Integrators who fit out welding and handling cells for small metalworking shops need a floor-mounted six-axis industrial robot arm. It picks parts of up to 20 kg from pallets and machines, or carries a welding torch, for two shifts a day. The cells are small and crowded, so cables must not hang round the foot. Installers move the arm by fork truck and have half a day to bolt it down. The shop's own fitter must be able to do the servicing.

The controller cabinet is a separate product. It supplies the motors, brakes and encoders through two plugs.

The maker is a machine builder with a modest machine shop. The only milling machine there that takes the largest workpieces has a spindle that gives 2.4 N m. There is no money for die tooling.

| Need | Target or limit |
|---|---|
| Payload | 20 kg, centre of mass up to 40 mm ahead of the tool face and 60 mm off its axis |
| Reach, vertical axis to wrist centre | 1,717 mm |
| Turn about the vertical axis | at least ±150° |
| Speed | vertical axis 145°/s; two arm axes 100°/s; wrist axes 200, 320 and 320°/s |
| Repeatability | ±0.08 mm |
| Mass, without lifting aids | 276 kg |
| Foot | within 420 x 420 mm, on four M16 anchors in a 320 mm square |
| Fork tines | up to 120 x 45 mm |
| Tool plate | four M8 on a 32 mm circle, 6 mm centre pin, 5 mm pin at radius 27 mm |
| Supply and surroundings | 400 V, IP54, 0 to 40 °C |
| Volume | 300 a year |
| Works cost, without cabinet | 9,500 euros |

## Design

**What 20 kg does to each axis**

1. **Link lengths.** J2 stands 160 mm ahead of J1. The lower arm is 765 mm long. The wrist centre lies 780 mm forward of J3 and 135 mm above it, which is 792 mm away. Stretched out, that gives 160 + 765 + 792 = 1,717 mm.

2. **Load cases.** The payload weighs 196 N. Its centre of mass lies 121 + 40 = 161 mm ahead of the wrist centre and 60 mm aside, so 172 mm away.
   - J4 and J5: 196 x 0.172 = 34 N m. J6: 196 x 0.06 = 12 N m.
   - J3: 196 x 0.964 = 189 N m; about 300 with the links (estimate).
   - J2: 196 x 1.729 = 339 N m; about 980 with the links (estimate).

3. **Drives.** The motor column is motor torque x ratio x 0.8.

| Axis | Motor, ratio | Through the motor | Reducer's rating | Speed |
|---|---|---|---|---|
| J1 | 3 kW, 110:1 | 842 N m | 980 N m | 163°/s |
| J2 | 3 kW, 161:1 | 1,230 N m | 1,078 N m | 111°/s |
| J3 | 1.5 kW, 121:1 | 462 N m | 412 N m | 148°/s |
| J4 | 750 W, 80:1 | 153 N m | 99 N m | 222°/s |
| J5, J6 | 400 W, 80:1 | 81 N m | 44 N m | 356, 354°/s |

   J1 to J3 get cycloidal reducers, whose main bearings carry the links. J4 to J6 get lighter strain-wave units with crossed-roller bearings. A spring balancer on J2 would relieve the motor, but the cost aim speaks against it; it stays out unless J2's load proves too high.

**Cables through a turning foot**

4. **J1 is hollow.** A motor on the J1 axis would push the harness outside, where it would sweep round the foot. The motor therefore stands 108 mm off centre and drives a gear round a cable tube at 81:27. With the reducer's 36.75:1 this makes 110:1. The reducer alone would leave only 9.55 x 36.75 x 0.8 = 281 N m. Six cables pass acetal bushes with a 49 mm bore.

5. **Slack where axes turn.** The cables lie in a three-quarter loop under the base's deck, so that a long run takes J1's twist. Two of them go on in loops past J2 and J3, each held at both ends. Four thin torsion leads lie in a four-turn coil before they enter J4's sleeve, which has a 29 mm bore.

**An arm held on one side**

6. **Single-sided lower arm.** A fork would have to straddle everything from J2's output face to its encoder, 308 mm. One cranked box beside the shoulder avoids that and carries the harness inside.

7. **Ductile iron for the lower arm.** J1's peak torque of 2,450 N m twists it. The estimate is 154 MPa at its cable mouths, still to be strain-gauged. Ductile iron yields at about 320 MPa. The same section in heat-treated A356 would yield near 165 MPa, which leaves almost nothing. At full torque, J1's hard starts and stops would repeat the 154 MPa both ways through two shifts a day, which may be too much for the iron with its cast skin. The controller therefore holds J1 to half its peak torque: 1,225 N m, or 77 MPa. J1 starts and stops more gently for it, but keeps its speed. Before release the gauged stress must still prove to be safely below the iron's fatigue limit with its cast skin. If it isn't, the limit must be set lower. The limit doesn't bind J1's brake: an emergency stop at speed can put up to 15 x 110 / 0.8 = 2,063 N m on the arm, or 130 MPa. That would still leave A356 little in hand, and the fatigue check must count those stops too.

8. **Iron below, aluminium above.** Base and turret are cast iron, because it costs less and their weight doesn't load J2. Elbow housing, forearm and wrist housing are aluminium A356, because theirs does.

**A slim wrist with two motors**

9. **Motors in the forearm.** A 400 W motor on the J5 axis would stand 120 mm out from the cheek. Both motors therefore lie across the forearm, 240 and 315 mm behind the wrist centre, and drive 9 mm belts under side covers. J6 goes on through a cross shaft and mitre gears.

10. **Support on both cheeks.** J5's crossed-roller bearing and a 35 x 47 x 7 ball bearing stand 94 mm apart. The payload's tilt puts 34 / 0.094 = 360 N on the ball bearing.

**Stopping a runaway axis**

11. **J1 pin.** A 25 mm pin in the turret meets a dog in the base at ±171°. The pin doesn't count on the controller's limit: the full peak torque gives 2,450 / 0.154 = 15.9 kN, at worst at the pin's tip, 62 mm below its bush. That is 986 N m on 1,534 mm³, or 643 MPa. 42CrMo4 tempered to 34 HRC yields near 900 MPa. A full-speed crash bends the pin. Its 60 mm bush then comes out upward with it, so the robot stays standing. Before release, the energy of that crash with 20 kg at full reach must be worked out, and a crash test must show that the pin stops the arm and still comes out, and that pin, dog and arm don't break. If it fails, the stop must be made softer. Until that is shown, a safe stop from full speed counts as missed on J1; the model has no softer stop.

12. **J2 and J3 buffers.** Polyurethane buffers of 40 x 40 and 30 x 25 mm take an estimated 375 and 150 J. They are squeezed squarely between dogs on the lower arm and cast lugs. Whether these bear the estimated 54 and 35 kN must be worked out, then crash-tested, before release.

**Making 300 a year**

- **Large castings:** sand cast, since patterns suit 300 a year and dies are ruled out. Base and lower arm have 1° draft; cores form the rooms, and the seats are machined. The lower arm's mouths let out both core and harness.
- **Turret threads:** an M10 tap takes up to 4.5 N m, more than the large machine's 2.4. That machine drills, and mills the seats round with small cutters; a drill press taps.
- **Round pieces:** turned. Shafts are C45, hardened under their seals. J1's gears are 16MnCr5, hobbed and case-hardened.
- **Sheet pieces and gaskets:** laser cut; the terminal tray and harness clamps are also bent, and the J1 motor's guard is rolled.
- **Pulleys:** turned aluminium with milled teeth.
- **Fork pockets:** sawn from 200 x 100 x 12 mm steel tube and screwed to the base.
- **Bought:** motors with brakes and encoders, reducers, bearings, belts, seals, mitre gears, buffers and connectors. J1 and J2 share a motor type; J5 and J6 share motor and reducer.

**Assembly and service**

1. Fit the lower cable bush and tube to the base. Screw J1's reducer into the turret, lower the turret over the tube and screw it down from below.
2. Add the stop pin, the J1 motor, the J2 reducer and motor, then the lower arm.
3. Build the elbow with its J3 and J4 drives on a bench and screw it to the lower arm.
4. Build wrist and forearm on a bench and screw them to J4.
5. Pull in and plug the harness, tension the wrist belts, fill the grease, close the covers, and add the connector box and fork pockets.
6. Set the zeros with ground pins, test brakes and earthing, and run in.

Grease ports, a lid over the J4 motor's pulley and an elbow cover without wiring serve the fitter. The connector plate comes off with its leads on, so the encoder batteries can be changed.

**Check against the brief**

| Target | Verdict |
|---|---|
| Payload | not shown: J2 has only about 9 % in hand by estimate, so its load must be worked out from the weighed links; the other drives' rated torque covers theirs; links and bearings to be tested |
| Reach | met, 1,717 mm |
| J1 turn | met, ±170° |
| Speeds | met: 163; 111 and 148; 222, 356 and 354°/s |
| Repeatability | to be tested; on reversal J1's drawn gear play alone gives 0.24 / 81 / 36.75 x 1,717 = 0.14 mm of the 0.16 mm that ±0.08 spans, so a closer mesh must be worked out first |
| Mass | to be weighed: about 302 kg less 27 kg of fork pockets, so no real margin; if it's over, base and turret must lose iron |
| Foot, anchors | met once the fork pockets are unscrewed: 375 x 375 mm, 320 mm square; with them the foot is 775 mm wide. Above the floor, the connector box and its plugs reach about 470 mm behind J1's axis; the buyer must say if that room is free |
| Fork tines | met, 176 x 76 mm inside, 164 mm wide beside the screw heads |
| Tool plate | met: four M8 on 32 mm, 6 mm centre hole, 5 mm hole at radius 27 mm |
| 400 V, two plugs | met: all six motors are 400 V; one plug has power and brakes, one the encoders |
| IP54, 0 to 40 °C | to be tested |
| 300 a year | served by sand casting and laser cutting; hours on the one large mill to be worked out |
| Cost | not costed, so open until quotes are in; iron castings, shared drives and no balancer serve it |
| Two shifts a day | not shown: life of reducers, bearings, belts and moving cables to be worked out |
| Fork-truck move, half a day to bolt down, own fitter | to be tried on the first arm |
| Cables off the foot | met for the harness, inside J1; the elbow has a spare port for a tool's own line, but a way up to it through J1 must still be added |

**Trade-offs I accept**

- J5 drags J6 one for one at the cross shaft, which the controller takes out. The mitre gears add play to J6.
- The elbow meets a level floor with J2 past about 120°. On a pedestal, the lower arm can meet the connector box or a fork pocket past 138°. A folded forearm with J4 rolled can come near the shoulder. The controller must bar those zones and slow J3 there; its maker has still to confirm that.
- The forearm stands in line with J4's output screws, so they need a short bit.
- The connector box's 6 mm walls may hold small voids: section the first casting.

design.py (build123d, millimetres) builds the pieces and their assembly, and ends with product, the parts list, where each made piece names the folder of its shop programs. Part 1 of 5:

FILE: design.py
"""Six-axis industrial arm: 20 kg at 1,717 mm. It faces -y; its motors stand out toward +x."""

import functools
import math
from typing import NamedTuple

from build123d import *


# ---------------------------------------------------------------- axes

SHOULDER_OFFSET = 160  # J1 to J2, forward
SHOULDER_HEIGHT = 510
ARM_LENGTH = 765  # J2 to J3
ELBOW_OFFSET = 135  # J3 up to J4
FOREARM_LENGTH = 780  # J3 to the wrist centre
FLANGE_REACH = 121  # wrist centre to the tool face

# Where each link's own origin stands; base and turret have theirs on the floor, on J1.
ARM = Pos(0, -SHOULDER_OFFSET, SHOULDER_HEIGHT)
ELBOW = ARM * Pos(0, 0, ARM_LENGTH)
WRIST = ELBOW * Pos(0, -FOREARM_LENGTH, ELBOW_OFFSET)

# ---------------------------------------------------------------- features

DRAFT = 1
LEAD = 0.5  # lead-in on bores, spigots and shaft ends
EDGE_BREAK = 0.4  # on cut edges that a hand meets
CENTRE = ((0, 0),)  # one hole, on a face's origin
PITCH = {3: 0.5, 4: 0.7, 5: 0.8, 6: 1, 8: 1.25, 10: 1.5, 12: 1.75}
FINE_PITCH = 1  # of the plugs
CLEARANCE = {3: 3.4, 4: 4.5, 5: 5.5, 6: 6.6, 8: 9, 10: 11, 12: 13.5, 16: 18}
HEAD = {3: 5.5, 4: 7, 5: 8.5, 6: 10, 8: 13, 10: 16, 12: 18}  # ISO 4762
WAYS = {"+X": ((1, 0, 0), (0, 1, 0)), "-X": ((-1, 0, 0), (0, -1, 0)), "+Y": ((0, 1, 0), (-1, 0, 0)),
        "-Y": ((0, -1, 0), (1, 0, 0)), "+Z": ((0, 0, 1), (1, 0, 0)), "-Z": ((0, 0, -1), (1, 0, 0))}


def facing(way, x=0, y=0, z=0):
    """The plane through a point that looks along an axis."""
    return Plane((x, y, z), x_dir=WAYS[way][1], z_dir=WAYS[way][0])


def flipped(plane):
    return Plane(plane.origin, x_dir=plane.x_dir, z_dir=-plane.z_dir)


def polar(radius, angle):
    return radius * math.cos(math.radians(angle)), radius * math.sin(math.radians(angle))


def ring(pcd, count, start=0):
    return tuple(polar(pcd / 2, start + 360 * k / count) for k in range(count))


def corners(width, height):
    return tuple((sx * width / 2, sy * height / 2) for sx, sy in ((1, 1), (-1, 1), (-1, -1), (1, -1)))


class Holes(NamedTuple):
    """Like holes in one face, which looks out of the metal."""
    face: Plane
    spots: tuple
    d: float
    depth: float
    tapped: bool = False
    through: bool = True
    sink: tuple = ()  # counterbore: diameter, depth
    reamed: bool = False
    fine: bool = False

    @property
    def pitch(self):
        return FINE_PITCH if self.fine else PITCH[self.d] if self.tapped else 0

    @property
    def drill_d(self):
        return round((self.d - self.pitch) * 10 + 0.01) / 10 if self.tapped else self.d

    @property
    def drill_depth(self):
        return self.depth if self.through else self.depth + 3 * self.pitch

    def places(self, lift=0):
        return [self.face.location * Pos(x, y, lift) for x, y in self.spots]


def tapped(face, spots, m, depth, through=False):
    return Holes(face, spots, m, depth, True, through)


def clear(face, spots, m, depth, sink=0):
    return Holes(face, spots, CLEARANCE[m], depth, sink=(math.ceil(HEAD[m] + 0.5), sink) if sink else ())


def reamed(face, spots, d, depth, through=False):
    """Pin holes, H7."""
    return Holes(face, spots, d, depth, through=through, reamed=True)


class Port(NamedTuple):
    """A grease port: its plug's fine thread ends in the wall, and a way too narrow for the plug goes on."""
    thread: Holes
    way: Holes


def port(face, spots, m, thread, depth, through=True):
    return Port(Holes(face, spots, m, thread, True, False, fine=True), Holes(face, spots, m - 1.5, depth, through=through))


def radial_face(axis, radius, angle):
    """A plane that looks outward, 1 clear of a cylinder about another plane's normal."""
    return Plane(axis.location * Rot(0, 0, angle) * Pos(radius + 1, 0, 0) * Rot(0, 90, 0))


class Seat(NamedTuple):
    """A bored seat, with a lead-in at its mouth."""
    face: Plane
    d: float
    depth: float
    through: bool = False
    lead: float = LEAD
    corner: float = 0  # radius between wall and floor


class Turned(NamedTuple):
    """A round piece along z: steps of (diameter, z where the step ends), outside and in the bore."""
    outside: tuple
    bore: tuple = ()
    start: float = 0
    edge: float = LEAD

    def line(self, steps, side):
        """(r, z) along the steps, every outer corner chamfered. side is 1 outside and -1 in the bore."""
        points, z = [], self.start
        for k, (d, end) in enumerate(steps):
            r = d / 2
            rises = [side * (d - steps[j][0]) / 2 if 0 <= j < len(steps) else math.inf for j in (k - 1, k + 1)]
            first, last = (min(self.edge, rise / 2, (end - z) / 4) if rise > 0 and d else 0 for rise in rises)
            points += [(r - side * first, z), (r, z + first)] if first else [(r, z)]
            points += [(r, end - last), (r - side * last, end)] if last else [(r, end)]
            z = end
        return points

    @property
    def section(self):
        return self.line(self.outside, 1) + self.line(self.bore or ((0, self.outside[-1][1]),), -1)[::-1]


def outline(plane, points, radius=0):
    """A polygon on a plane, its corners rounded."""
    with BuildSketch(plane) as sketch:
        with BuildLine():
            Polyline(*points, close=True)
        make_face()
        if radius:
            fillet(sketch.vertices(), radius)
    return sketch.sketch


def disc(plane, d):
    with BuildSketch(plane) as sketch:
        Circle(d / 2)
    return sketch.sketch


def panel(plane, width, height, radius=0):
    return outline(plane, corners(width, height), radius)


def stadium(plane, length, width):
    with BuildSketch(plane) as sketch:
        SlotCenterToCenter(length, width)
    return sketch.sketch


def spun(section, plane=Plane.XY):
    """A section of (r, z), revolved about a plane's normal."""
    with BuildPart() as part:
        revolve(outline(Plane.XZ, section), Axis.Z)
    return part.part.moved(plane.location)


def raise_from(plane, sketch, height, mode=Mode.ADD, taper=0):
    """Extrudes a sketch along its plane's normal."""
    extrude(sketch, height, dir=plane.z_dir, mode=mode, taper=taper)


def boss(plane, d, height, mode=Mode.ADD):
    raise_from(plane, disc(plane, d), height, mode)


def pad(plane, width, length, height, radius=0, mode=Mode.ADD):
    raise_from(plane, panel(plane, width, length, radius), height, mode)


def prism(plane, points, height, radius=0, mode=Mode.ADD):
    raise_from(plane, outline(plane, points, radius), height, mode)


def block(xs, ys, zs, radius=0, along="+Z", mode=Mode.ADD):
    """A box between pairs of coordinates, its edges along one axis rounded."""
    spans = dict(X=xs, Y=ys, Z=zs)
    centre = [min(v) if axis == along[1] else sum(v) / 2 for axis, v in spans.items()]
    across = [abs(v[1] - v[0]) for axis, v in spans.items() if axis != along[1]]
    pad(facing(along, *centre), *across, max(spans[along[1]]) - min(spans[along[1]]), radius, mode)


def drill(*sets):
    for holes in sets:
        r, core = holes.d / 2, holes.drill_d / 2
        section = [(0, 0), (r, 0)]
        if holes.sink:
            section = [(0, 0), (holes.sink[0] / 2, 0), (holes.sink[0] / 2, -holes.sink[1]), (r, -holes.sink[1])]
        section.append((r, -holes.depth))
        if holes.tapped and not holes.through:
            section += [(core, -holes.depth), (core, -holes.drill_depth)]
        point = 0 if holes.through else core / math.tan(math.radians(59))
        cutter = spun(section + [(0, -holes.drill_depth - point)])
        with Locations(*holes.places()):
            add(cutter, mode=Mode.SUBTRACT)


def bore(*seats):
    for seat in seats:
        r = seat.d / 2
        mouth = [(r + seat.lead, 0), (r, -seat.lead)] if seat.lead else [(r, 0)]
        with BuildPart() as cut:
            add(spun([(0, 0), *mouth, (r, -seat.depth), (0, -seat.depth)], seat.face))
            if seat.corner:
                fillet(cut.edges().sort_by(Axis(seat.face.origin, seat.face.z_dir))[0], seat.corner)
        add(cut.part, mode=Mode.SUBTRACT)


# DIN 6885: width, height, depth in shaft and hub. The hollow 45 shaft takes a low key.
KEYS = {10: (3, 3, 1.8, 1.4), 14: (5, 5, 3, 2.3), 19: (6, 6, 3.5, 2.8), 22: (6, 6, 3.5, 2.8), 45: (6, 4, 2.5, 1.6)}


def keyway(shaft_d, start, end):
    width, _, _, depth = KEYS[shaft_d]
    block((0, shaft_d / 2 + depth), (-width / 2, width / 2), (start, end), mode=Mode.SUBTRACT)


def key_plane(shaft_d, z):
    """The floor of a keyseat on the +x side of a shaft."""
    return Plane((shaft_d / 2 - KEYS[shaft_d][2], 0, z), x_dir=(0, 0, 1), z_dir=(1, 0, 0))


def key_body(shaft_d, z, length, mode=Mode.ADD):
    width, height = KEYS[shaft_d][:2]
    plane = key_plane(shaft_d, z)
    raise_from(plane, stadium(plane, length - width, width), height, mode)


# ---------------------------------------------------------------- bought units


class Motor(NamedTuple):
    """An AC servo motor: flange on z = 0, shaft toward -z, sockets toward +x."""
    name: str
    side: float
    corner: float
    pilot_d: float
    pilot: float
    pcd: float
    screw: int
    flange: float
    length: float
    cap_d: float
    cap: float
    shaft_d: int
    shaft: float
    socket: float
    grams: float

    @property
    def spots(self):
        return ring(self.pcd, 4, 45)

    @property
    def brake_z(self):
        return round(0.75 * self.length)

    @property
    def key_z(self):
        return -0.62 * self.shaft

    @property
    def power_socket(self):
        return self.side / 2 + self.socket, 0, round(0.6 * self.length)

    @property
    def encoder_socket(self):
        return self.side / 2 + self.socket, 0, self.length + self.cap / 2


# The shafts of the 130 motors stand in the reducers' grease; their oil seals are not drawn
SERVO = "3000 rpm rated, 23-bit multi-turn encoder, thermal protector, 24 V holding brake"
MAIN_MOTOR = Motor(f"servo motor 130 flange 400 V 3 kW 9.55 Nm, with shaft oil seal, {SERVO} 15 Nm", 130, 14, 110, 6, 145, 8, 12, 158, 88, 42, 22, 53, 22, 10400)
ELBOW_MOTOR = MAIN_MOTOR._replace(name=f"servo motor 130 flange 400 V 1.5 kW 4.77 Nm, with shaft oil seal, {SERVO} 15 Nm", length=150, grams=7300)
ROLL_MOTOR = Motor(f"servo motor 80 flange 400 V 750 W 2.39 Nm, {SERVO} 2.5 Nm", 80, 6, 70, 3, 90, 5, 7, 122, 66, 24, 19, 35, 8, 3100)
WRIST_MOTOR = Motor(f"servo motor 60 flange 400 V 400 W 1.27 Nm, 6000 rpm at most, {SERVO} 1.5 Nm", 60, 3, 50, 3, 70, 4, 6, 102, 52, 18, 14, 25, 4, 1600)
PILOT_CORD = 2  # O-rings in the pilots of the main motors and reducers
GROOVE_DEPTH, GROOVE_WIDTH = 1.6, 2.7
RETAINER = 6  # thread in the end of a main motor's shaft


class Dowel(NamedTuple):
    """A diamond pin across a joint face of a reducer, placed in the reducer's frame. The pilot centres and the pin only clocks:
    its round shank is pressed into the piece toward the output, and its head, relieved along the radius, slides into the other"""
    d: int
    length: int
    radius: float
    angle: float
    z: float = 0

    @property
    def place(self):
        return Rot(0, 0, self.angle) * Pos(self.radius, 0, self.z)

    def hole(self, side, frame=Plane.XY):
        """Its hole in the piece toward the reducer's input (side 1) or toward its output (-1)."""
        face = Plane(frame.location * self.place)
        return reamed(flipped(face) if side > 0 else face, CENTRE, self.d, self.length / 2 + 0.5)


MAIN_DOWEL, J4_DOWEL, WRIST_DOWEL = (8, 16), (6, 12), (4, 8)
DIAMOND_PRESS = 0.02  # the shank, p6 in an H7 hole, so that the pin can't turn
DIAMOND_PLAY, DIAMOND_LAND, DIAMOND_FLANK = 0.06, 0.2, 30  # the head: under size, its two lands as a share of the diameter, and the angle of its flats


class Cycloid(NamedTuple):
    """A two-stage cycloidal reducer: output face on z = 0, input toward +z."""
    name: str
    ratio: float
    out_d: float
    body_d: float
    flange_d: float
    body_z: float
    flange_z: float
    seat_z: float
    pilot_z: float
    length: float
    case_bolts: tuple  # circle, count, thread
    out_bolts: tuple
    bore: float
    grams: float

    @property
    def case_spots(self):
        return ring(*self.case_bolts[:2], 180 / self.case_bolts[1])

    @property
    def out_spots(self):
        return ring(*self.out_bolts[:2])

    @property
    def case_holes(self):
        m = self.case_bolts[2]
        return clear(facing("-Z", z=self.flange_z), self.case_spots, m, self.seat_z - self.flange_z, m)

    @property
    def out_holes(self):
        m = self.out_bolts[2]
        return tapped(facing("-Z"), self.out_spots, m, 1.75 * m)

    @property
    def out_dowel(self):
        return Dowel(*MAIN_DOWEL, self.out_bolts[0] / 2, 180 / self.out_bolts[1])

    @property
    def case_dowel(self):
        return Dowel(*MAIN_DOWEL, self.case_bolts[0] / 2, 0, self.seat_z)

    @property
    def bearing_zs(self):
        return self.body_z + SEAL_WIDTH + 2, self.pilot_z - MAIN_BEARING_WIDTH - 8

    @property
    def ring_z(self):
        return self.seat_z + 6


SEAL_WIDTH, MAIN_BEARING_WIDTH, UNIT_PLAY = 6, 12, 0.1
J1_REDUCER = Cycloid("hollow cycloidal reducer size 100C, 36.75:1, 980 Nm", 36.75, 176, 200, 250, 8, 20, 50, 63, 68, (228, 14, 10), (140, 9, 12), 64, 19500)
J2_REDUCER = Cycloid("cycloidal reducer size 110E, 161:1, 1078 Nm", 161, 170, 200, 244, 6, 26, 50, 66, 76, (222, 12, 10), (120, 12, 10), 26, 17400)
J3_REDUCER = Cycloid("cycloidal reducer size 40E, 121:1, 412 Nm", 121, 136, 160, 192, 5, 15, 40, 56, 65, (176, 16, 6), (100, 9, 10), 26, 9300)
INPUT_HUB_D, INPUT_HUB_Z, INPUT_TIPS = 40, 50, (18, 23)  # input gears of J2 and J3: hub, and each tip behind the output face


class Wave(NamedTuple):
    """A strain-wave reducer with its crossed-roller bearing: output face on z = 0, input toward +z."""
    name: str
    ratio: float
    out_d: float
    body_d: float
    flange_d: float
    body_z: float
    flange_z: float
    seat_z: float
    cup_d: float
    case_bolts: tuple
    out_bolts: tuple  # circle, count, thread, first angle
    out_dowel: Dowel
    grams: float

    @property
    def case_spots(self):
        return ring(*self.case_bolts[:2], 180 / self.case_bolts[1])

    @property
    def out_spots(self):
        return ring(*self.out_bolts[:2], self.out_bolts[3])

    @property
    def out_holes(self):
        return tapped(facing("-Z"), self.out_spots, self.out_bolts[2], 11)


OUTPUT_DISC = 16
J4_REDUCER = Wave("hollow strain wave reducer size 32, 50:1, 99 Nm", 50, 112, 148, 148, 4, 4, 41, 82, (134, 12, 5), (98, 8, 6, 22.5), Dowel(*J4_DOWEL, 49, 0), 3100)
WRIST_REDUCER = Wave("strain wave reducer size 20 with pilot bearing, 80:1, 44 Nm", 80, 54, 72, 90, 3, 26, 33.5, 50, (81, 8, 4), (32, 8, 6, 0), Dowel(*WRIST_DOWEL, 23, 22.5), 980)
J4_CASE_DOWEL = Dowel(*J4_DOWEL, J4_REDUCER.case_bolts[0] / 2, 0, J4_REDUCER.seat_z)
J4_PILOT_D, J4_PILOT, J4_SINK = 118, 4, 12
J4_SHAFT_D, J4_HOLLOW, J4_SHAFT_END = 45, 36, 80
J4_SHOULDER_D, J4_KEY_LENGTH, J4_CLIP = 49, 20, (42.5, 51, 1.75)  # the pulley is keyed to that shaft, between a shoulder and a DIN 471 circlip
WAVE_RECESS_D, WAVE_RECESS = 56, 2  # at the input side of a wrist reducer
PILOT_BEARING = (12, 21, 5)  # in a wrist reducer's output, round the nose of its wave generator
SHAFT_TIP = 19  # of the shaft in that generator

BEARING_6816, BEARING_6807, BEARING_6900 = (80, 100, 10), (35, 47, 7), (10, 22, 6)
TIGHT, SLIP = 0.01, 0.01  # bearing seats: k6 on shafts; H7 in housings, where the standing ring slides in
PLUG, WRIST_PLUG, PLUG_LENGTH, PLUG_TAPER = 10, 8, 8, 1 / 16  # DIN 906 taper plugs; a nipple takes the inlet's place while the grease is changed
PLUG_THREAD, PLUG_HEAD, PLUG_RING = PLUG_LENGTH + 1, (14, 3), 1  # where the wall is thin, DIN 908 plugs with a head and a copper ring
LONG_PORT_THREAD = 26  # in the two long grease ways of J1
BOND, BOND_THREAD, LUG_SHEET, LUG_REACH = 5, 9, 1, 16  # earth points: a screw and a toothed ring lug on bare metal
MAIN_ZERO, WRIST_ZERO = 6, 4  # mastering: at an axis's zero a ground pin of this size passes from one link into the next


class Stop(NamedTuple):
    """End stops of an axis: a dog on the lower arm, and a polyurethane buffer squeezed squarely between it and a lug on the other link."""
    x: float
    radius: float
    dog: float  # its width
    d: float  # the buffer's
    height: float
    angles: tuple  # where the dog points as it meets the buffers: the one ahead, counter-clockwise, and the one behind
    skew: float = 0  # of the dog's flanks, so that a buffer pushes its lug along the rim and not off it

    def frames(self, axis, angles=()):
        """For each end: a plane square to the axis, its x along the dog's flank, and the side on which the lug lies."""
        feet = [(Pos(self.radius, side * self.dog / 2), side) for side in (1, -1)]
        return [(Plane(axis.location * Rot(0, 0, angle) * foot * Rot(0, 0, side * self.skew) * foot.inverse()), side) for angle, (foot, side) in zip(angles or self.angles, feet)]

    def lug(self, side, points):
        """A lug's outline, from points (radius, depth behind its face)."""
        return [(r, side * (self.dog / 2 + self.height + depth)) for r, depth in points]


BUFFER_STUD, BUFFER_THREAD = 8, 10

# ---------------------------------------------------------------- base

BASE_SIDE, BASE_PLATE, BASE_CORNER = 375, 25, 12
BASE_HALF = BASE_SIDE / 2
BASE_DRUM_D, BASE_TOP = 373, 168
BASE_STEP_Z, BASE_STEP = 155, 2.5  # round the drum, under the turret's skirt
BASE_WELL_D = 344
DECK = (52, 70)
DECK_BOSS_D, DECK_BOSS = 196, (48, 77)
J1_Z = 72  # output face of the J1 reducer
SIDE_PAD_WIDTH, PAD_TOP = 270, 85
SIDE_RIB = ((-105, PAD_TOP), (105, PAD_TOP), (55, 150), (-55, 150))
NECK_WIDTH = 160
PASSAGE_WIDTH, PASSAGE = 96, (14, 48)  # cable way to the connector box
LANE_Z, LANES = 30, ((7, 10), (27, 6), (-6, 10), (18, 6), (-34, 13), (-20, 9), (38, 4))  # x and diameter of each cable there
# J1 stop: a pin of tempered steel hangs from the turret's rear and meets a dog in the front of the base. It bears the drive's peak torque
# elastically
J1_STOP_R, J1_DOG_WIDTH, J1_DOG_R, J1_DOG_TOP, J1_DOG_FILLET = 154, 23, 134, 138, 16
J1_DOG_KNEE, J1_DOG_ROOF = 118, 20  # above this height the flanks lean back by this angle
J1_DOG_FOOT, J1_DOG_BLEND = 106, 10  # below this height, under the pin's tip, they flare to the deck at 45 degrees
J1_ZERO_R, J1_ZERO_ANGLE = 198, 52
ANCHOR_PITCH = 320  # four M16 anchors
POCKET_SCREW_PITCH, POCKET_SCREW_Z = 184, 34
BOX_SCREWS, BOX_SCREW_Z = corners(128, 40), 46

TUBE_BORE, TUBE_D, TUBE_COLLAR_D, TUBE_COLLAR, TUBE_LENGTH = 55, 62, 72, 6, 144
TUBE_RING_D = 66  # the O-ring on the collar seals against the reducer and holds the tube down
CABLE_TUBE = Turned(((TUBE_COLLAR_D - 0.04, TUBE_COLLAR - GROOVE_DEPTH), (TUBE_RING_D - 0.4, TUBE_COLLAR - 0.2), (TUBE_D, TUBE_LENGTH)), ((TUBE_BORE, TUBE_LENGTH),), edge=1)
BUSH_FLANGE = 4  # acetal bushes at both ends of the cable way through J1
CABLE_BUSH = Turned(((TUBE_BORE + 0.1, 0), (TUBE_D - 1, BUSH_FLANGE)), ((TUBE_BORE - 6, BUSH_FLANGE - 1), (TUBE_BORE - 3, BUSH_FLANGE)), -14, 0.8)
J1_AT = facing("+Z", z=J1_Z)
BUSH_AT = facing("+Z", z=DECK_BOSS[0] - CABLE_BUSH.start - 2)  # the lower bush lies on its flange, shut in by the tube's foot, and stands out under the deck

BASE_SEATS = (Seat(facing("+Z", z=DECK_BOSS[1]), J1_REDUCER.out_d, DECK_BOSS[1] - J1_Z),
              Seat(J1_AT, TUBE_COLLAR_D, TUBE_COLLAR),
              Seat(J1_AT.offset(-TUBE_COLLAR), TUBE_D, J1_Z - TUBE_COLLAR - BUSH_AT.origin.Z),
              Seat(BUSH_AT, TUBE_BORE, BUSH_AT.origin.Z - DECK_BOSS[0], True))
J1_OUTPUT_HOLES = clear(facing("-Z", z=DECK_BOSS[0]), J1_REDUCER.out_spots, 12, J1_Z - DECK_BOSS[0])
ANCHOR_HOLES = clear(facing("-Z"), corners(ANCHOR_PITCH, ANCHOR_PITCH), 16, BASE_PLATE)
DRAIN_HOLES = Holes(facing("+Z", z=DECK[1]), ring(280, 4, 45), 8.5, DECK[1] - DECK[0])
POCKET_THREADS = [tapped(facing(way, side * BASE_HALF, 0, POCKET_SCREW_Z), ring(POCKET_SCREW_PITCH, 2), 12, 21) for way, side in (("-X", -1), ("+X", 1))]
BOX_THREADS = tapped(facing("+Y", 0, BASE_HALF, BOX_SCREW_Z), BOX_SCREWS, 8, 17)
FLOOR_PIN_HOLES = reamed(facing("-Z"), ((120, 165), (-120, -165)), 10, 14)  # for two dowels in the floor plate
J1_OUTPUT_PIN = J1_REDUCER.out_dowel.hole(-1, J1_AT)
BASE_ZERO = reamed(Plane(Rot(0, 0, J1_ZERO_ANGLE) * Pos(J1_ZERO_R, 0, BASE_TOP - 3)), CENTRE, MAIN_ZERO, 12)
BASE_EARTH = tapped(Plane((LANES[6][0], 108, DECK[0]), x_dir=(0, 1, 0), z_dir=(0, 0, -1)), CENTRE, BOND, BOND_THREAD)
# Old grease leaves J1 at the bottom: through the reducer's output, past an O-ring and along the deck.
DRAIN_R, DRAIN_ANGLE, DRAIN_Z, DRAIN_RING_D = 76, 60, sum(DECK) / 2, 14
J1_DRAIN_WAY = Holes(J1_AT, (polar(DRAIN_R, DRAIN_ANGLE),), 10, J1_Z - DRAIN_Z + 5, through=False, sink=(DRAIN_RING_D + 2 * PILOT_CORD, GROOVE_DEPTH))
J1_DRAIN_PORT = port(radial_face(facing("+Z", z=DRAIN_Z), BASE_DRUM_D / 2, DRAIN_ANGLE), CENTRE, PLUG, LONG_PORT_THREAD, BASE_DRUM_D / 2 - DRAIN_R, False)

POCKET_WIDTH, POCKET_HEIGHT, POCKET_WALL, POCKET_LENGTH, POCKET_CORNER = 200, 100, 12, 290, 3
POCKET_WINDOW, WINDOW_CORNER = (256, 72), 6  # round corners
POCKET_HOLES = clear(facing("-X", z=POCKET_SCREW_Z), ring(POCKET_SCREW_PITCH, 2), 12, POCKET_WALL)

GASKET, GASKET_GAP, GASKET_LAND = 1.5, 1.2, 15  # as cut, as squeezed, and its width

# The connector box has its origin on its gasket, on the floor.
BOX = Pos(0, BASE_HALF + GASKET_GAP, 0)
BOX_WIDTH, BOX_Z, BOX_NECK, BOX_LENGTH, BOX_WALL, BOX_FRONT = 296, (6, 130), 56, 174, 6, 10
ENTRY_AT, ENTRY_HEIGHT = facing("-Y", 0, BOX_FRONT, 35), 34
# Each cable from the connector plate lies in a Z fold in the box, so that the plate comes 170 off with its leads on: x and z of the middle leg, y of its two turns.
FOLDS = ((16, 112, 104, 110), (64, 20, 114, 122), (0, 92, 102, 108), (56, 34, 108, 130), (-118, 22, 110, 116), (44, 44, 112, 124), (-56, 82, 98, 104))
BOX_BAND, BOX_BAND_RISE = 42, 1.5  # round its mouth
BOX_MID, BOX_HEIGHT = sum(BOX_Z) / 2, BOX_Z[1] - BOX_Z[0]
BOX_NECK_Z, BOX_NECK_HEIGHT = (BOX_Z[0] + 3 + PAD_TOP) / 2, PAD_TOP - BOX_Z[0] - 3
PLATE_AT = facing("+Y", 0, BOX_LENGTH, BOX_MID)
PLATE_THICKNESS = 4
PLATE_SCREWS = tuple((x, side * (BOX_HEIGHT / 2 - 8)) for side in (1, -1) for x in (-138, -46, 46, 138))
BOX_HOLES = clear(facing("+Y", 0, BOX_FRONT, BOX_SCREW_Z), BOX_SCREWS, 8, BOX_FRONT)
PLATE_THREADS = tapped(PLATE_AT, PLATE_SCREWS, 5, 11)
BOX_EARTH = tapped(Plane((-133, BOX_LENGTH - 24, 106), x_dir=(0, 0, -1), z_dir=(0, 1, 0)), CENTRE, BOND, BOND_THREAD)
# Heavy-duty connectors, size 10B: cut-out 35 x 65, screws on 32 x 83
SOCKET_XS, SOCKET_CUT, SOCKET_FLANGE, SOCKET_SCREWS = (60, 0), (35, 65), (43, 93, 4), corners(32, 83)
SOCKET_HEIGHT, SOCKET_DEPTH, HOOD_LENGTH = 29, 18, 56
SOCKET_THREADS = tapped(facing("+Z", z=PLATE_THICKNESS), tuple((x + u, v) for x in SOCKET_XS for u, v in SOCKET_SCREWS), 4, PLATE_THICKNESS, True)
EARTH_THREAD = tapped(facing("+Z", z=PLATE_THICKNESS), ((112, -25),), 6, PLATE_THICKNESS, True)  # earth stud: the site's lug goes between its two nuts
NUT_HEIGHT = 5.2
BOARD_SIZE, BOARD_THICKNESS, BOARD_X, BOARD_GAP = (96, 84), 1.6, -82, 8
BOARD_SPOTS, BOARD_HOLE_D, STANDOFF_D = corners(86, 74), 3.2, 4.2
STANDOFF_THREAD = tapped(facing("+Z", z=BOARD_GAP + PLATE_THICKNESS), CENTRE, 3, 6)
CELL_SPOTS = ((-34, 20), (-34, -1))  # the plus pins of two AA holders, Keystone 2460
HOLDER_HOLES, HOLDER_HOLE_D = tuple((x + u, y + v) for x, y in CELL_SPOTS for u, v in ((2.75, 6), (49.23, -6))), 2.64
BOARD_PLUGS = (-30, -10, 10, 30), -27  # x of the four plugs, and their y
STANDOFF_HOLES = Holes(facing("+Z", z=PLATE_THICKNESS), tuple((BOARD_X + x, y) for x, y in BOARD_SPOTS), STANDOFF_D, PLATE_THICKNESS)

# ---------------------------------------------------------------- turret

SKIRT_D, SKIRT = 458, (172, 188)
STEP_D, TURRET_DECK = 380, 200
DRUM_D, DRUM_WALL, DRUM_TOP, LEDGE = 370, 15, 287, 230
HUB_D, HUB_Z = 260, J1_Z + J1_REDUCER.seat_z
GEAR_ROOM_D, GEAR_ROOM_TOP = 184, 175
SHOULDER_D, SHOULDER_X, SHOULDER_LEAN = 270, (-120, -62), 28
SHOULDER_WEB = 18
BLEND_TOP, BLEND_X, FRONT_LIP = 395, 18, 20
DRUM_OPENING = (222, 335)  # angles between which the drum's wall stands
POST_Y, POST_TOP, EAR_EDGE = (-87, -72), 295, 4
# Arm, payload and rotor at full speed, and the arm's weight over the stroke, come to 375 J: they squeeze a buffer by 18.5, with 54 kN.
J2_STOP = Stop(-114, 176, 48, 40, 40, (90 + 151.5, 90 - 101.5))
J2_WAY_R, J2_LUG = 152, ((154, 0), (198, 0), (198, 15), (180, 45), (154, 30))  # the dog passes outside this radius, to a lug on each flank
SHOULDER_RECESS = (186, 3, (-35, -65, -95))  # in its face, between the lugs: radius, depth and angles
J2_ZERO_R = 142
J2_X, J2_MOTOR_X, J2_ROOM_X = -153, -45, -72  # output face, motor face and floor of the grease room
TUNNEL_WIDTH, TUNNEL = 76, (215, 290)  # cable way through the shoulder's foot
J1_MOTOR_Z, CENTRE_BOSS_D = 205, 104
PINION_ROOM_D, PINION_WALL = 68, 7
STOP_PIN_D, STOP_PIN_Z, STOP_BOSS_D = 25, (110, 226), 96
STOP_PIN = Turned(((STOP_PIN_D - 0.04, 0), (32, 6)), start=STOP_PIN_Z[0] - STOP_PIN_Z[1], edge=1)
# The pin stands in a bush whose seat is wide enough for a bent pin. Two M6 screws in its flange jack both out upward, with the robot left standing.
STOP_BUSH_D, STOP_FLANGE, STOP_SCREW, STOP_SCREW_Z = 60, (86, 6), (8, 35), -18
STOP_BUSH = Turned(((STOP_BUSH_D - 0.04, -STOP_FLANGE[1]), (STOP_FLANGE[0], 0)), ((STOP_PIN_D, 0),), SKIRT[0] - STOP_PIN_Z[1], 1)
JACK_THREADS = tapped(facing("+Z"), ring(73, 2), 6, STOP_FLANGE[1], True)
STOP_BUSH_HOLE = clear(radial_face(facing("+Z", z=STOP_SCREW_Z), STOP_BUSH_D / 2, 90), CENTRE, STOP_SCREW[0], (STOP_BUSH_D - STOP_PIN_D) / 2 + 3)
GUARD_SHEET, GUARD_Z, GUARD_POST = 2, (203, 310), (31, 43)  # the sheet round the J1 motor, and the angles of the post behind it
GUARD_FRONT, GUARD_REAR = -38, (47, 25)  # angles of its edges: the rear one at the foot and at the top
GUARD_SCREWS = ((-31, 218), (-31, 275), (37, 218))  # angle and height
GUARD_TIES = ((-16, 288), (16, 288))  # holes under its top edge

GEAR_MODULE, CENTRE_TEETH, PINION_TEETH, BACKLASH = 2, 81, 27, 0.12
GEAR_DISTANCE = GEAR_MODULE * (CENTRE_TEETH + PINION_TEETH) / 2
GEAR_Z, GEAR_WIDTH, GEAR_WEB, GEAR_RIM_D = 152, 20, 10, 140
GEAR_BOLTS = ring(96, 6)
SLEEVE_BORE, SLEEVE_FLANGE_D, SLEEVE_FLANGE, SLEEVE_FOOT = 66, 110, 10, 40
SLEEVE_THREADS = tapped(facing("+Z", z=GEAR_Z - J1_Z), GEAR_BOLTS, 5, SLEEVE_FLANGE, True)
J1_BEARING_Z = 177
TUBE_SEAL = (TUBE_D, 80, 8)
CENTRE_GEAR = Turned(((GEAR_MODULE * (CENTRE_TEETH + 2), GEAR_WIDTH),), ((BEARING_6816[0] + 0.03, GEAR_WEB), (GEAR_RIM_D, GEAR_WIDTH)))
CENTRE_GEAR_HOLES = clear(facing("+Z", z=GEAR_WEB), GEAR_BOLTS, 5, GEAR_WEB)
CENTRE_SPACER = Turned(((86, J1_BEARING_Z - GEAR_Z - GEAR_WEB - 0.3),), ((BEARING_6816[0] + 0.1, J1_BEARING_Z - GEAR_Z - GEAR_WEB - 0.3),))  # under the bearing's inner ring
PINION_WIDTH, PINION_HUB_D, PINION_LENGTH, PINION_SCREW_Z = 21, 42, 42, 31
PINION = Turned(((GEAR_MODULE * (PINION_TEETH + 2), PINION_WIDTH), (PINION_HUB_D, PINION_LENGTH)), ((MAIN_MOTOR.shaft_d, PINION_LENGTH),))
PINION_THREAD = tapped(facing("-X", -PINION_HUB_D / 2 - 1, 0, PINION_SCREW_Z), CENTRE, 6, PINION_HUB_D / 2 - 8, True)

J1_MOTOR_AT = Plane((GEAR_DISTANCE, 0, J1_MOTOR_Z), x_dir=(0, 1, 0), z_dir=(0, 0, 1))
J2_AT = facing("+X", J2_X, -SHOULDER_OFFSET, SHOULDER_HEIGHT)
J2_MOTOR_AT = J2_AT.offset(J2_MOTOR_X - J2_X)
HUB_FACE = facing("-Z", z=HUB_Z)
SHOULDER_FACE = facing("-X", SHOULDER_X[0], -SHOULDER_OFFSET, SHOULDER_HEIGHT)
J2_SEAT = flipped(J2_AT.offset(J2_REDUCER.seat_z))

TURRET_FOOT_SEATS = (Seat(HUB_FACE, J1_REDUCER.body_d, J1_REDUCER.pilot_z - J1_REDUCER.seat_z + 1, lead=1),
                     Seat(facing("-Z", z=GEAR_ROOM_TOP), BEARING_6816[1], J1_BEARING_Z + BEARING_6816[2] - GEAR_ROOM_TOP))  # H7: the centre bearing's standing ring slides in
TURRET_TOP_SEATS = (Seat(J1_MOTOR_AT, MAIN_MOTOR.pilot_d, MAIN_MOTOR.pilot + 2, lead=1),
                    Seat(facing("+Z", z=J1_MOTOR_Z), TUBE_SEAL[1], TUBE_SEAL[2]))
SHOULDER_SEATS = (Seat(SHOULDER_FACE, J2_REDUCER.flange_d + 1, J2_X + J2_REDUCER.seat_z - SHOULDER_X[0], lead=0),
                  Seat(J2_SEAT, J2_REDUCER.body_d, J2_REDUCER.pilot_z - J2_REDUCER.seat_z + 1, lead=1))
J2_MOTOR_SEAT = Seat(J2_MOTOR_AT, MAIN_MOTOR.pilot_d, J2_MOTOR_X - J2_ROOM_X, True, 1)
J1_CASE_THREADS = tapped(HUB_FACE, J1_REDUCER.case_spots, 10, 17)
J2_CASE_THREADS = tapped(J2_SEAT, J2_REDUCER.case_spots, 10, 18)
J1_MOTOR_THREADS = tapped(J1_MOTOR_AT, MAIN_MOTOR.spots, 8, 15)
J2_MOTOR_THREADS = tapped(J2_MOTOR_AT, MAIN_MOTOR.spots, 8, 15)
SKIRT_HOLES = Holes(facing("+Z", z=SKIRT[1]), tuple(polar(214, a) for a in (-22, 22, 50, 77, 103, 130, 158, 202)), 8.5, SKIRT[1] - SKIRT[0])
STOP_AT = facing("+Z", 0, J1_STOP_R, STOP_PIN_Z[1])
STOP_SEAT = Seat(STOP_AT.offset(-STOP_FLANGE[1]), STOP_BUSH_D, -STOP_BUSH.start - STOP_FLANGE[1], True, 1)
STOP_PIN_THREAD = tapped(radial_face(STOP_AT.offset(STOP_SCREW_Z), STOP_BOSS_D / 2, 90), CENTRE, STOP_SCREW[0], (STOP_BOSS_D - STOP_BUSH_D) / 2 + 2, True)  # its screw passes through the bush and bears on the pin
J2_STOP_FRAMES = J2_STOP.frames(facing("+X", J2_STOP.x, -SHOULDER_OFFSET, SHOULDER_HEIGHT))
J2_BUFFER_THREADS = [tapped(Plane(frame.location * Pos(*J2_STOP.lug(side, [(J2_STOP.radius, 0)])[0]) * Rot(90 * side, 0, 0)), CENTRE, BUFFER_STUD, BUFFER_THREAD + 2) for frame, side in J2_STOP_FRAMES]
J1_CASE_PIN, J2_CASE_PIN = J1_REDUCER.case_dowel.hole(1, J1_AT), J2_REDUCER.case_dowel.hole(1, J2_AT)
SKIRT_ZERO = reamed(facing("+Z", z=SKIRT[1]), (polar(J1_ZERO_R, J1_ZERO_ANGLE),), MAIN_ZERO, SKIRT[1] - SKIRT[0], True)
ZERO_LUG_X = (SHOULDER_X[0] + 1, -74)
SHOULDER_ZERO = reamed(facing("-X", ZERO_LUG_X[0], -SHOULDER_OFFSET, SHOULDER_HEIGHT + J2_ZERO_R), CENTRE, MAIN_ZERO, ZERO_LUG_X[1] - ZERO_LUG_X[0], True)
GUARD_THREADS = [tapped(radial_face(facing("+Z", z=z), DRUM_D / 2, angle), CENTRE, 5, 10) for angle, z in GUARD_SCREWS]
GUARD_HOLES = [clear(holes.face.offset(GUARD_SHEET), CENTRE, 5, GUARD_SHEET + 2) for holes in GUARD_THREADS]
GUARD_TIE_HOLES = [clear(radial_face(facing("+Z", z=z), DRUM_D / 2 + GUARD_SHEET, angle), CENTRE, 5, GUARD_SHEET + 2) for angle, z in GUARD_TIES]
PORT_BOSS_D, PORT_BOSS_X = 24, -52
J2_GREASE_PORTS = port(J2_AT.offset(PORT_BOSS_X - J2_X), ring(170, 2, 90), PLUG, PLUG_THREAD, PORT_BOSS_X - J2_ROOM_X)  # 19 clear of the motor's pad
GREASE_Z, GREASE_R = 237, 84
J1_GREASE_PORT = port(facing("-Y", 0, -DRUM_D / 2 - 1, GREASE_Z), CENTRE, PLUG, LONG_PORT_THREAD, DRUM_D / 2 - GREASE_R + 5, False)
J1_GREASE_WAY = Holes(facing("-Z", 0, -GREASE_R, GEAR_ROOM_TOP), CENTRE, 7, GREASE_Z - GEAR_ROOM_TOP, through=False)
TURRET_TIE_HOLES = Holes(facing("-X", SHOULDER_X[0]), tuple((-y, z) for y in (-54, 54, 78) for z in (248, 276)) + ((12, 308), (-12, 308)), 6, SHOULDER_WEB)  # cable ties, under the cover
J1_VENT_PORT = port(facing("+Z", -20, 76, TURRET_DECK), CENTRE, PLUG, PLUG_THREAD, TURRET_DECK - GEAR_ROOM_TOP)  # open while grease is filled
SHOULDER_HOLE = Holes(facing("-X", SHOULDER_X[0], -160, 345), CENTRE, 12, 12, through=False)

# The cable cover has its origin on the shoulder's face, on the ledge.
COVER = Pos(SHOULDER_X[0], 0, LEDGE)
COVER_PROFILE = ((POST_Y[1] + 1, 2), (128, 2), (128, 50), (66, 132), (52, 132), (POST_Y[1] + 1, 65))
COVER_WALL, COVER_TUCK = 4, 18
COVER_SLOPE = math.degrees(math.atan2(COVER_PROFILE[4][1] - COVER_PROFILE[5][1], COVER_PROFILE[4][0] - COVER_PROFILE[5][0]))
OVAL_X, OVAL_RUN, OVAL = -29, 76, (6, 40)
OVAL_AT = Plane((OVAL_X, *(a + b for a, b in zip(COVER_PROFILE[5], polar(OVAL_RUN, COVER_SLOPE)))), x_dir=(0, *polar(1, COVER_SLOPE)), z_dir=(0, *polar(1, COVER_SLOPE + 90)))
COVER_SCREWS, COVER_GRIP = ((-62, 13), (-62, 42), (112, 20), (55, 119)), 18  # y and z
COVER_HOLES = clear(facing("+X"), COVER_SCREWS, 5, COVER_GRIP)
COVER_THREADS = tapped(facing("-X", SHOULDER_X[0], 0, LEDGE), tuple((-y, z) for y, z in COVER_SCREWS), 5, 9)

# ---------------------------------------------------------------- lower arm

ARM_WIDTH, ARM_WALL, ARM_EDGE = 122, 9, 4
ARM_HUB_D, ARM_HEAD_D, ARM_FLARES = 240, 192, (330, 300)
ARM_OUTER, ARM_INNER, ARM_HUB_X, ARM_HEAD_X = -262, -157, -129, -124
HUB_RELIEF = 2  # the hub's ring is milled with the seat, 2 clear of the reducer's flange; the cast face round it stands this much further back
ARM_MOUTHS = (157, 513)
ARM_FRONT = ((ARM_HUB_X - HUB_RELIEF, -130), (ARM_HUB_X - HUB_RELIEF, 125), (ARM_INNER, 200), (ARM_INNER, 500), (ARM_HEAD_X - 1, 660), (ARM_HEAD_X - 1, 870),
             (-143, 870), (ARM_OUTER, ARM_MOUTHS[1]), (ARM_OUTER, ARM_MOUTHS[0]), (-165, 12), (-165, -130))
HEAD_FLOOR, SHELF_X, SHELF = -146, -198, (600, 695)
ARM_CHANNEL = ((-300, 0), (-166, 0), (-166, 490), (SHELF_X, SHELF[0]), (SHELF_X, SHELF[1]), (HEAD_FLOOR, SHELF[1] - 14), (HEAD_FLOOR, 880), (-300, 880))
CHANNEL_BLEND, BOX_BLEND, MOUTH_CORNER = 6, 18, 24
# The outer wall swells inward to a bead round the upper mouth, where the box hands the twist of J1 to the open channel.
MOUTH_BEAD = ((410, ARM_WALL - 4, 3), (480, 20, 24), (520, 20, 24), (590, 0, 24))  # z, wall, inside radius
HUB_CONE_X, HUB_CONE_RISE = -156, 30
HUB_CONE = ((0, 0), (ARM_HUB_D / 2 - 6, 0), (ARM_HUB_D / 2 - 6, 11), (92, HUB_CONE_RISE), (0, HUB_CONE_RISE))
ARM_POCKETS = ((44, 136, 32, 28, -148), (28, 545, 42, 40, -168), (28, 600, 46, 42, -183))  # y, z, width, height, floor
CLAMP_PAD_X, CLAMP_PAD_Z, CLAMP_PAD = -206, 653, (80, 24)
CLAMP_PITCH = 62
J3_X = -128  # output face of the J3 reducer
J2_WEB, J3_WEB = 20, 13
# Forearm, payload and rotor at full speed, and their weight over the stroke, come to 150 J: they squeeze a buffer by 12, or 6 degrees, with 35 kN.
J3_STOP = Stop(-99, 118, 28, 30, 25, (-90 + 168.5, -90 - 79.5), 19)
J2_DOG, J3_DOG = (-94, 156, 196), (-84, 103, 133)  # x of the tip, inner and outer radius
DOG_BLEND, DOG_FLARE = 8, 22
J3_ZERO_R = 109
MOUTH_NOTCHES = ((70, 10), (40, 7))  # in the outer wall, at each mouth: width and depth
SHOULDER_CAP_D, SHOULDER_CAP_X, SHOULDER_CAP_SEAT = 168, -198, 148
ELBOW_CAP_SEAT, ELBOW_RING_D, ELBOW_RING_X = 136, 150, -153
CAP_PLAY, CAP_SHEET, PRY_GAP = 0.1, 3, 2  # the hub caps slide in, and a screwdriver goes under the rim

HUB_OUTER = facing("-X", HUB_CONE_X - HUB_CONE_RISE)
HEAD_OUTER = facing("-X", ELBOW_RING_X, 0, ARM_LENGTH)
ARM_INNER_SEATS = (Seat(facing("+X", ARM_HUB_X), J2_REDUCER.body_d + 4, ARM_HUB_X - J2_X - J2_REDUCER.body_z + 1, lead=0),
                   Seat(facing("+X", J2_X + J2_REDUCER.body_z - 1), J2_REDUCER.out_d, J2_REDUCER.body_z - 1),
                   Seat(facing("+X", ARM_HEAD_X, 0, ARM_LENGTH), J3_REDUCER.out_d, ARM_HEAD_X - J3_X))
J2_OUTPUT_HOLES = clear(facing("-X", J2_X - J2_WEB), J2_REDUCER.out_spots, 10, J2_WEB)
J3_OUTPUT_HOLES = clear(facing("-X", J3_X - J3_WEB, 0, ARM_LENGTH), J3_REDUCER.out_spots, 10, J3_WEB)
J2_OUTPUT_HOLES, J3_OUTPUT_HOLES = (h._replace(spots=tuple((-x, y) for x, y in h.spots)) for h in (J2_OUTPUT_HOLES, J3_OUTPUT_HOLES))
ARM_OUTER_SEATS = (Seat(HUB_OUTER, SHOULDER_CAP_SEAT, J2_X - J2_WEB - HUB_OUTER.origin.X), Seat(HEAD_OUTER, ELBOW_CAP_SEAT, J3_X - J3_WEB - HEAD_OUTER.origin.X))
OUTPUT_RING_D = 36  # O-rings round the reducers' bores
OUTPUT_RING_SEATS = [Seat(facing("+X", x, 0, z), OUTPUT_RING_D + 2 * PILOT_CORD, GROOVE_DEPTH, lead=0) for x, z in ((J2_X, 0), (J3_X, ARM_LENGTH))]
ARM_TIE_HOLES = Holes(facing("-X", ARM_OUTER), ((0, 228), (0, 469), (44, 202), (44, 469)), 6, ARM_INNER - ARM_OUTER)
ARM_FACE_THREAD = tapped(facing("-X", ARM_OUTER), ((0, 176),), 5, 8)
SHELF_THREAD = tapped(facing("-X", SHELF_X), ((0, 628),), 5, 8)
CLAMP_THREADS = tapped(facing("-X", CLAMP_PAD_X, 0, CLAMP_PAD_Z), ring(CLAMP_PITCH, 2), 5, 9)
TURRET_CLAMP_THREADS = tapped(facing("+X", SHOULDER_X[0] + SHOULDER_WEB, 0, 335), CLAMP_THREADS.spots, 5, 9)  # the same clamp holds the J1 and J2 motors' cables
J3_BUFFER_THREADS = [tapped(Plane(frame.location * Pos(J3_STOP.radius, side * J3_STOP.dog / 2) * Rot(-90 * side, 0, 0)), CENTRE, BUFFER_STUD, BUFFER_THREAD + 2)
                     for frame, side in J3_STOP.frames(facing("+X", J3_STOP.x, 0, ARM_LENGTH), (-90, -90))]
ARM_OUTPUT_PINS = J2_REDUCER.out_dowel.hole(-1, facing("+X", J2_X)), J3_REDUCER.out_dowel.hole(-1, facing("+X", J3_X, 0, ARM_LENGTH))
ARM_ZEROS = reamed(facing("+X", SHOULDER_X[0] - 5, 0, J2_ZERO_R), CENTRE, MAIN_ZERO, 12), reamed(facing("+X", J3_DOG[0], 0, ARM_LENGTH - J3_ZERO_R), CENTRE, MAIN_ZERO, 7)
GREASE_OUTLETS = [Holes(holes.face, CENTRE, PLUG, holes.depth - GROOVE_DEPTH, tapped=True, fine=True) for holes in (J2_OUTPUT_HOLES, J3_OUTPUT_HOLES)]  # under the caps
ARM_EARTH = tapped(Plane((SHELF_X, -36, 676), x_dir=(0, 0, 1), z_dir=(-1, 0, 0)), CENTRE, BOND, BOND_THREAD)

CAP_PROUD = HUB_OUTER.origin.X - SHOULDER_CAP_X
SHOULDER_CAP = Turned(((SHOULDER_CAP_SEAT - CAP_PLAY, 0), (SHOULDER_CAP_D - 8, PRY_GAP), (SHOULDER_CAP_D, CAP_PROUD)), ((SHOULDER_CAP_SEAT - 10, CAP_PROUD - CAP_SHEET), (0, CAP_PROUD)), -12, 1)
ELBOW_CAP = Turned(((ELBOW_CAP_SEAT - CAP_PLAY, PRY_GAP), (ELBOW_RING_D - 6, PRY_GAP + CAP_SHEET)), ((ELBOW_CAP_SEAT - 10, PRY_GAP), (0, PRY_GAP + CAP_SHEET)), ELBOW_RING_X - J3_X + J3_WEB, 1)
# Both caps have their origin on the mouth of their seat. Two dog-point screws from the arm's rear hold each by a groove in its spigot.
CAP_SCREW, CAP_SCREW_Z, CAP_GROOVE_SIZE, DOG_POINT = (5, 20), -6, (4, 2), (3.5, 2.5)  # the groove's width and depth; ISO 4028 point
CAP_SCREW_ANGLES, CAP_THREAD = ((-5, -70), (40, -20)), CAP_SCREW[1] - CAP_GROOVE_SIZE[1]
SHOULDER_CAP_THREADS, ELBOW_CAP_THREADS = ([tapped(radial_face(seat.face.offset(CAP_SCREW_Z), seat.d / 2 + CAP_THREAD - 1, 180 - angle), CENTRE, CAP_SCREW[0], CAP_THREAD + 0.5, True) for angle in angles]
                                           for seat, angles in zip(ARM_OUTER_SEATS, CAP_SCREW_ANGLES))
CAP_REACH = (ARM_HEAD_D - ELBOW_CAP_SEAT) / 2 + 10 - CAP_THREAD  # the elbow cap's screws pass square through the head's wall, where it is round
ELBOW_CAP_HOLES = [Holes(holes.face.offset(CAP_REACH), CENTRE, CLEARANCE[CAP_SCREW[0]], CAP_REACH, through=False) for holes in ELBOW_CAP_THREADS]
CAP_VENT, CAP_VENT_REACH = (8, 6, 2), (9, 2.5)  # a slot at the foot of each seat vents and drains the room under the cap: its size in the floor, and its depth in the wall
SHOULDER_CAP_GROOVE, ELBOW_CAP_GROOVE = ((seat.d - 2 * CAP_GROOVE_SIZE[1], CAP_SCREW_Z - CAP_GROOVE_SIZE[0] / 2, CAP_SCREW_Z + CAP_GROOVE_SIZE[0] / 2) for seat in ARM_OUTER_SEATS)  # diameter, from, to
CLAMP_WIDTH, CLAMP_SHEET, CLAMP_SPAN, CLAMP_RISE, CLAMP_LENGTH, CLAMP_BEND = 16, 1.5, 36, 19, 76, 1.5  # harness saddle

# ---------------------------------------------------------------- elbow

BARREL_D, BARREL_X = 200, (J3_X + J3_REDUCER.seat_z, 25)
J3_MOTOR_X, MOTOR_WELL, J3_ROOM = 5, (180, -1), (154, -20)  # motor well and grease room: diameter and floor
HOUSING_X, HOUSING_Y, HOUSING_Z, HOUSING_WALL = (-80, 70), (-148, 105), (75, 192), 7
CROWN_D, HOUSING_FLOOR, HOUSING_FRONT = 144, 100, 16
GUSSET = ((-97, -24), (HOUSING_Y[0] + 4, 72), (HOUSING_Y[0] + 4, 90), (98, 90), (98, 0))
GUSSET_X = -50
CASE_END, CASE_REAR, CASE_HEIGHT = 160, -101, 106  # belt case
CASE_EDGE = 1.5  # cast chamfer round the seat of the J4 motor plate
TOP_PADS, TOP_PAD = (-128, -68), (90, 18, 210)  # y of each; length, width and top
TOP_BOSS_Y, TOP_BOSS = 78, ((0, 0), (10, 0), (10, 9), (8, 9), (7.5, 13), (5, 13.5), (4, 17), (0, 17))
CROWN_PAD = ((-52, 52), (-34, 58), (HOUSING_Z[1] - 2, 197))
# The two lugs of the J3 stop meet the buffers beside the reducer. They are joined back to back, and blended into barrel and wall.
J3_LUG, J3_LUG_X = ((92, 0), (134, 0), (130, 22), (124, 28), (116, 50), (96, 80), (62, 66)), (J3_STOP.x - J3_STOP.d / 2, GUSSET_X + 1)
J3_LUG_FEET = ((BARREL_X[0], ((92, 2), (112, 2), (104, -6), (96, -30), (87, -30))), (HOUSING_X[0], ((90, 6), (131, 6), (131, -6), (90, -44), (80, -44))))  # x and outline
J3_LUG_BLEND = 4
LID_SIZE, LID_WINDOW, LID_SHEET, LID_SCREWS = (82, CASE_HEIGHT), (62, 76), 3, corners(66, 91)  # over the J4 motor's pulley
OUTLET_AT = facing("-X", HOUSING_X[0] - 2, -82, 150)
SERVICE_AT = facing("-X", HOUSING_X[0] - 2, 38, 158)
SERVICE_SIZE, SERVICE_WINDOW, SERVICE_SHEET = (88, 42), (62, 26), 2
GROMMET_AT, GROMMET_D = facing("+X", HOUSING_X[1], 60, 157), 36
GROMMET_WAYS = ((-6, -5, 8), (6, -5, 6), (-6, 5, 7), (6, 5, 6))  # place and diameter of each cable in it
TRUNK_SPREAD, EARTH_WAY = 8, (12, 0, 4)
MOTOR_WAYS = ((11, 0, 10), (0, 4, 6), (-11, 0, 10), (0, -4, 6))  # place and diameter of each cable under the turret's clamp

BELT_PITCH, BELT_LINE, BELT_BACK = 5, 0.57, 1.7  # HTD 5M
TOOTH_D, RIM, RIM_WIDTH = 3, 3, 1.5
GAP_R, GAP_DEPTH, GAP_FLARE, TIP_R = 1.6, 2.16, 6, 0.48  # the HTD 5M pulley groove
J4_TEETH, J4_BELT_WIDTH, J4_BELT_LENGTH, J4_DISTANCE = (30, 48), 15, 425, 114
J4_PLATE_SIZE, J4_PLATE_SHEET, J4_PLATE_SCREWS = (84, 104), 5, corners(60, 92)
SLOT_TRAVEL, SLOT_WASHER = 4, (9, 0.8)  # the screws in the motor plates' slots bear with hard washers

J3_AT = facing("+X", J3_X)
J3_MOTOR_AT = facing("+X", J3_MOTOR_X)
BARREL_FACE = flipped(J3_AT.offset(J3_REDUCER.seat_z))
HOUSING_FACE = facing("-Y", 0, HOUSING_Y[0], ELBOW_OFFSET)
HOUSING_REAR = facing("+Y", 0, HOUSING_Y[1], ELBOW_OFFSET)
J4_AT = facing("+Y", 0, HOUSING_Y[0] - J4_REDUCER.seat_z, ELBOW_OFFSET)
J4_PLATE_AT = Plane((J4_DISTANCE, CASE_REAR, ELBOW_OFFSET), x_dir=(1, 0, 0), z_dir=(0, 1, 0))
J4_MOTOR_AT = J4_PLATE_AT.offset(J4_PLATE_SHEET)
J4_BELT_Y = -122.5
LID_AT = facing("-Y", CASE_END - LID_SIZE[0] / 2, HOUSING_Y[0], ELBOW_OFFSET)

BARREL_RECESS = Seat(facing("-X", J3_LUG_X[0]), BARREL_D + 9, BARREL_X[0] - J3_LUG_X[0], lead=0, corner=4)
BARREL_SEAT = Seat(BARREL_FACE, J3_REDUCER.body_d, J3_REDUCER.pilot_z - J3_REDUCER.seat_z + 1, lead=1)
J3_MOTOR_SEAT = Seat(J3_MOTOR_AT, ELBOW_MOTOR.pilot_d, J3_MOTOR_X - J3_ROOM[1], True, 1)
J4_SEAT = Seat(HOUSING_FACE, J4_PILOT_D, HOUSING_FRONT, True)
J3_CASE_THREADS = tapped(BARREL_FACE, J3_REDUCER.case_spots, 6, 13)
J3_MOTOR_THREADS = tapped(J3_MOTOR_AT, ELBOW_MOTOR.spots, 8, 15)
J4_CASE_THREADS = tapped(HOUSING_FACE, J4_REDUCER.case_spots, 5, 11)
J4_PLATE_THREADS = tapped(J4_PLATE_AT, J4_PLATE_SCREWS, 4, 9)
LID_THREADS = tapped(LID_AT, LID_SCREWS, 4, 10)
J3_CASE_PIN, J4_CASE_PIN = J3_REDUCER.case_dowel.hole(1, J3_AT), J4_CASE_DOWEL.hole(1, J4_AT)
BARREL_ZERO = reamed(facing("-X", J3_DOG[0] + 5, 0, -J3_ZERO_R), CENTRE, MAIN_ZERO, 18, True)
TOP_THREADS = tapped(facing("+Z", z=TOP_PAD[2]), tuple((x, y) for y in TOP_PADS for x in (-36, 36)), 6, 10)
J3_STOP_FRAMES = J3_STOP.frames(facing("+X", J3_LUG_X[0]))
LUG_HOLES = [Holes(flipped(Plane(frame.location * Pos(*J3_STOP.lug(side, [(118, 15)])[0]))), CENTRE, 6, 6, through=False) for frame, side in J3_STOP_FRAMES]
J3_GREASE_PORT = port(radial_face(facing("+X", -45), BARREL_D / 2, -40), CENTRE, PLUG, PLUG_THREAD + 2, (BARREL_D - J3_ROOM[0]) / 2 + 2)
J3_FIXING_HOLES = port(facing("+X", MOTOR_WELL[1]), ring(143, 2), PLUG, PLUG_THREAD, MOTOR_WELL[1] - J3_ROOM[1])  # the casting is bolted down by them while it is milled; then plugged
REAR_CORNER = (18, 42, 80)  # facet on the lower rear corner: across, up and forward
REAR_SCREWS = ((73, 40), (73, -6), (-63, 40), (-63, -26), (0, 65), (0, -46))
REAR_THREADS = tapped(HOUSING_REAR, REAR_SCREWS, 4, 9)
REAR_SHEET = 4
OUTLET_SIDE, OUTLET_FLANGE, OUTLET_D, OUTLET_BORE, OUTLET_LENGTH, OUTLET_SCREWS = 60, 5, 46, 38, 34, corners(46, 46)
OUTLET = Turned(((80, OUTLET_FLANGE), (OUTLET_D, OUTLET_LENGTH)), ((OUTLET_BORE, OUTLET_LENGTH),), edge=1)
OUTLET_HOLES = clear(facing("+Z", z=OUTLET_FLANGE), OUTLET_SCREWS, 4, OUTLET_FLANGE)
OUTLET_THREADS = tapped(OUTLET_AT, OUTLET_SCREWS, 4, HOUSING_WALL + 2, True)
SERVICE_SCREWS = ring(76, 2)
FOAM_GAP = 1  # the thin plate lies on a foam gasket, squeezed to this
SERVICE_THREADS = tapped(SERVICE_AT, SERVICE_SCREWS, 3, HOUSING_WALL + 2, True)
SPARE_PORT = Holes(facing("+Z", z=SERVICE_SHEET), CENTRE, 12, SERVICE_SHEET)  # for a tool's air line or cable
TERMINAL_HEIGHT, TERMINAL_EAR = 16, 4
# The terminal blocks stand on a tray inside the housing, so that no lead is tied to the cover. Its two ears are screwed to lugs from the rear.
TRAY_AT = facing("+Z", sum(HOUSING_X) / 2, 52, HOUSING_FLOOR + 6)
TRAY_SIZE, TRAY_SHEET, TRAY_BEND, TRAY_LIP, TRAY_EAR, TRAY_CORNER = (112, 72), 3, 3, 17, (16, 35), 4
TRAY_SCREWS = tuple((side * (TRAY_SIZE[0] - TRAY_EAR[0]) / 2, TRAY_EAR[1] - TRAY_EAR[0] / 2) for side in (1, -1))
TRAY_HOLES = clear(facing("+Y", 0, TRAY_SIZE[1] / 2 + TRAY_SHEET), TRAY_SCREWS, 4, TRAY_SHEET)
TRAY_THREADS = tapped(Plane(TRAY_AT.location * TRAY_HOLES.face.offset(-TRAY_SHEET).location), TRAY_SCREWS, 4, 12, True)
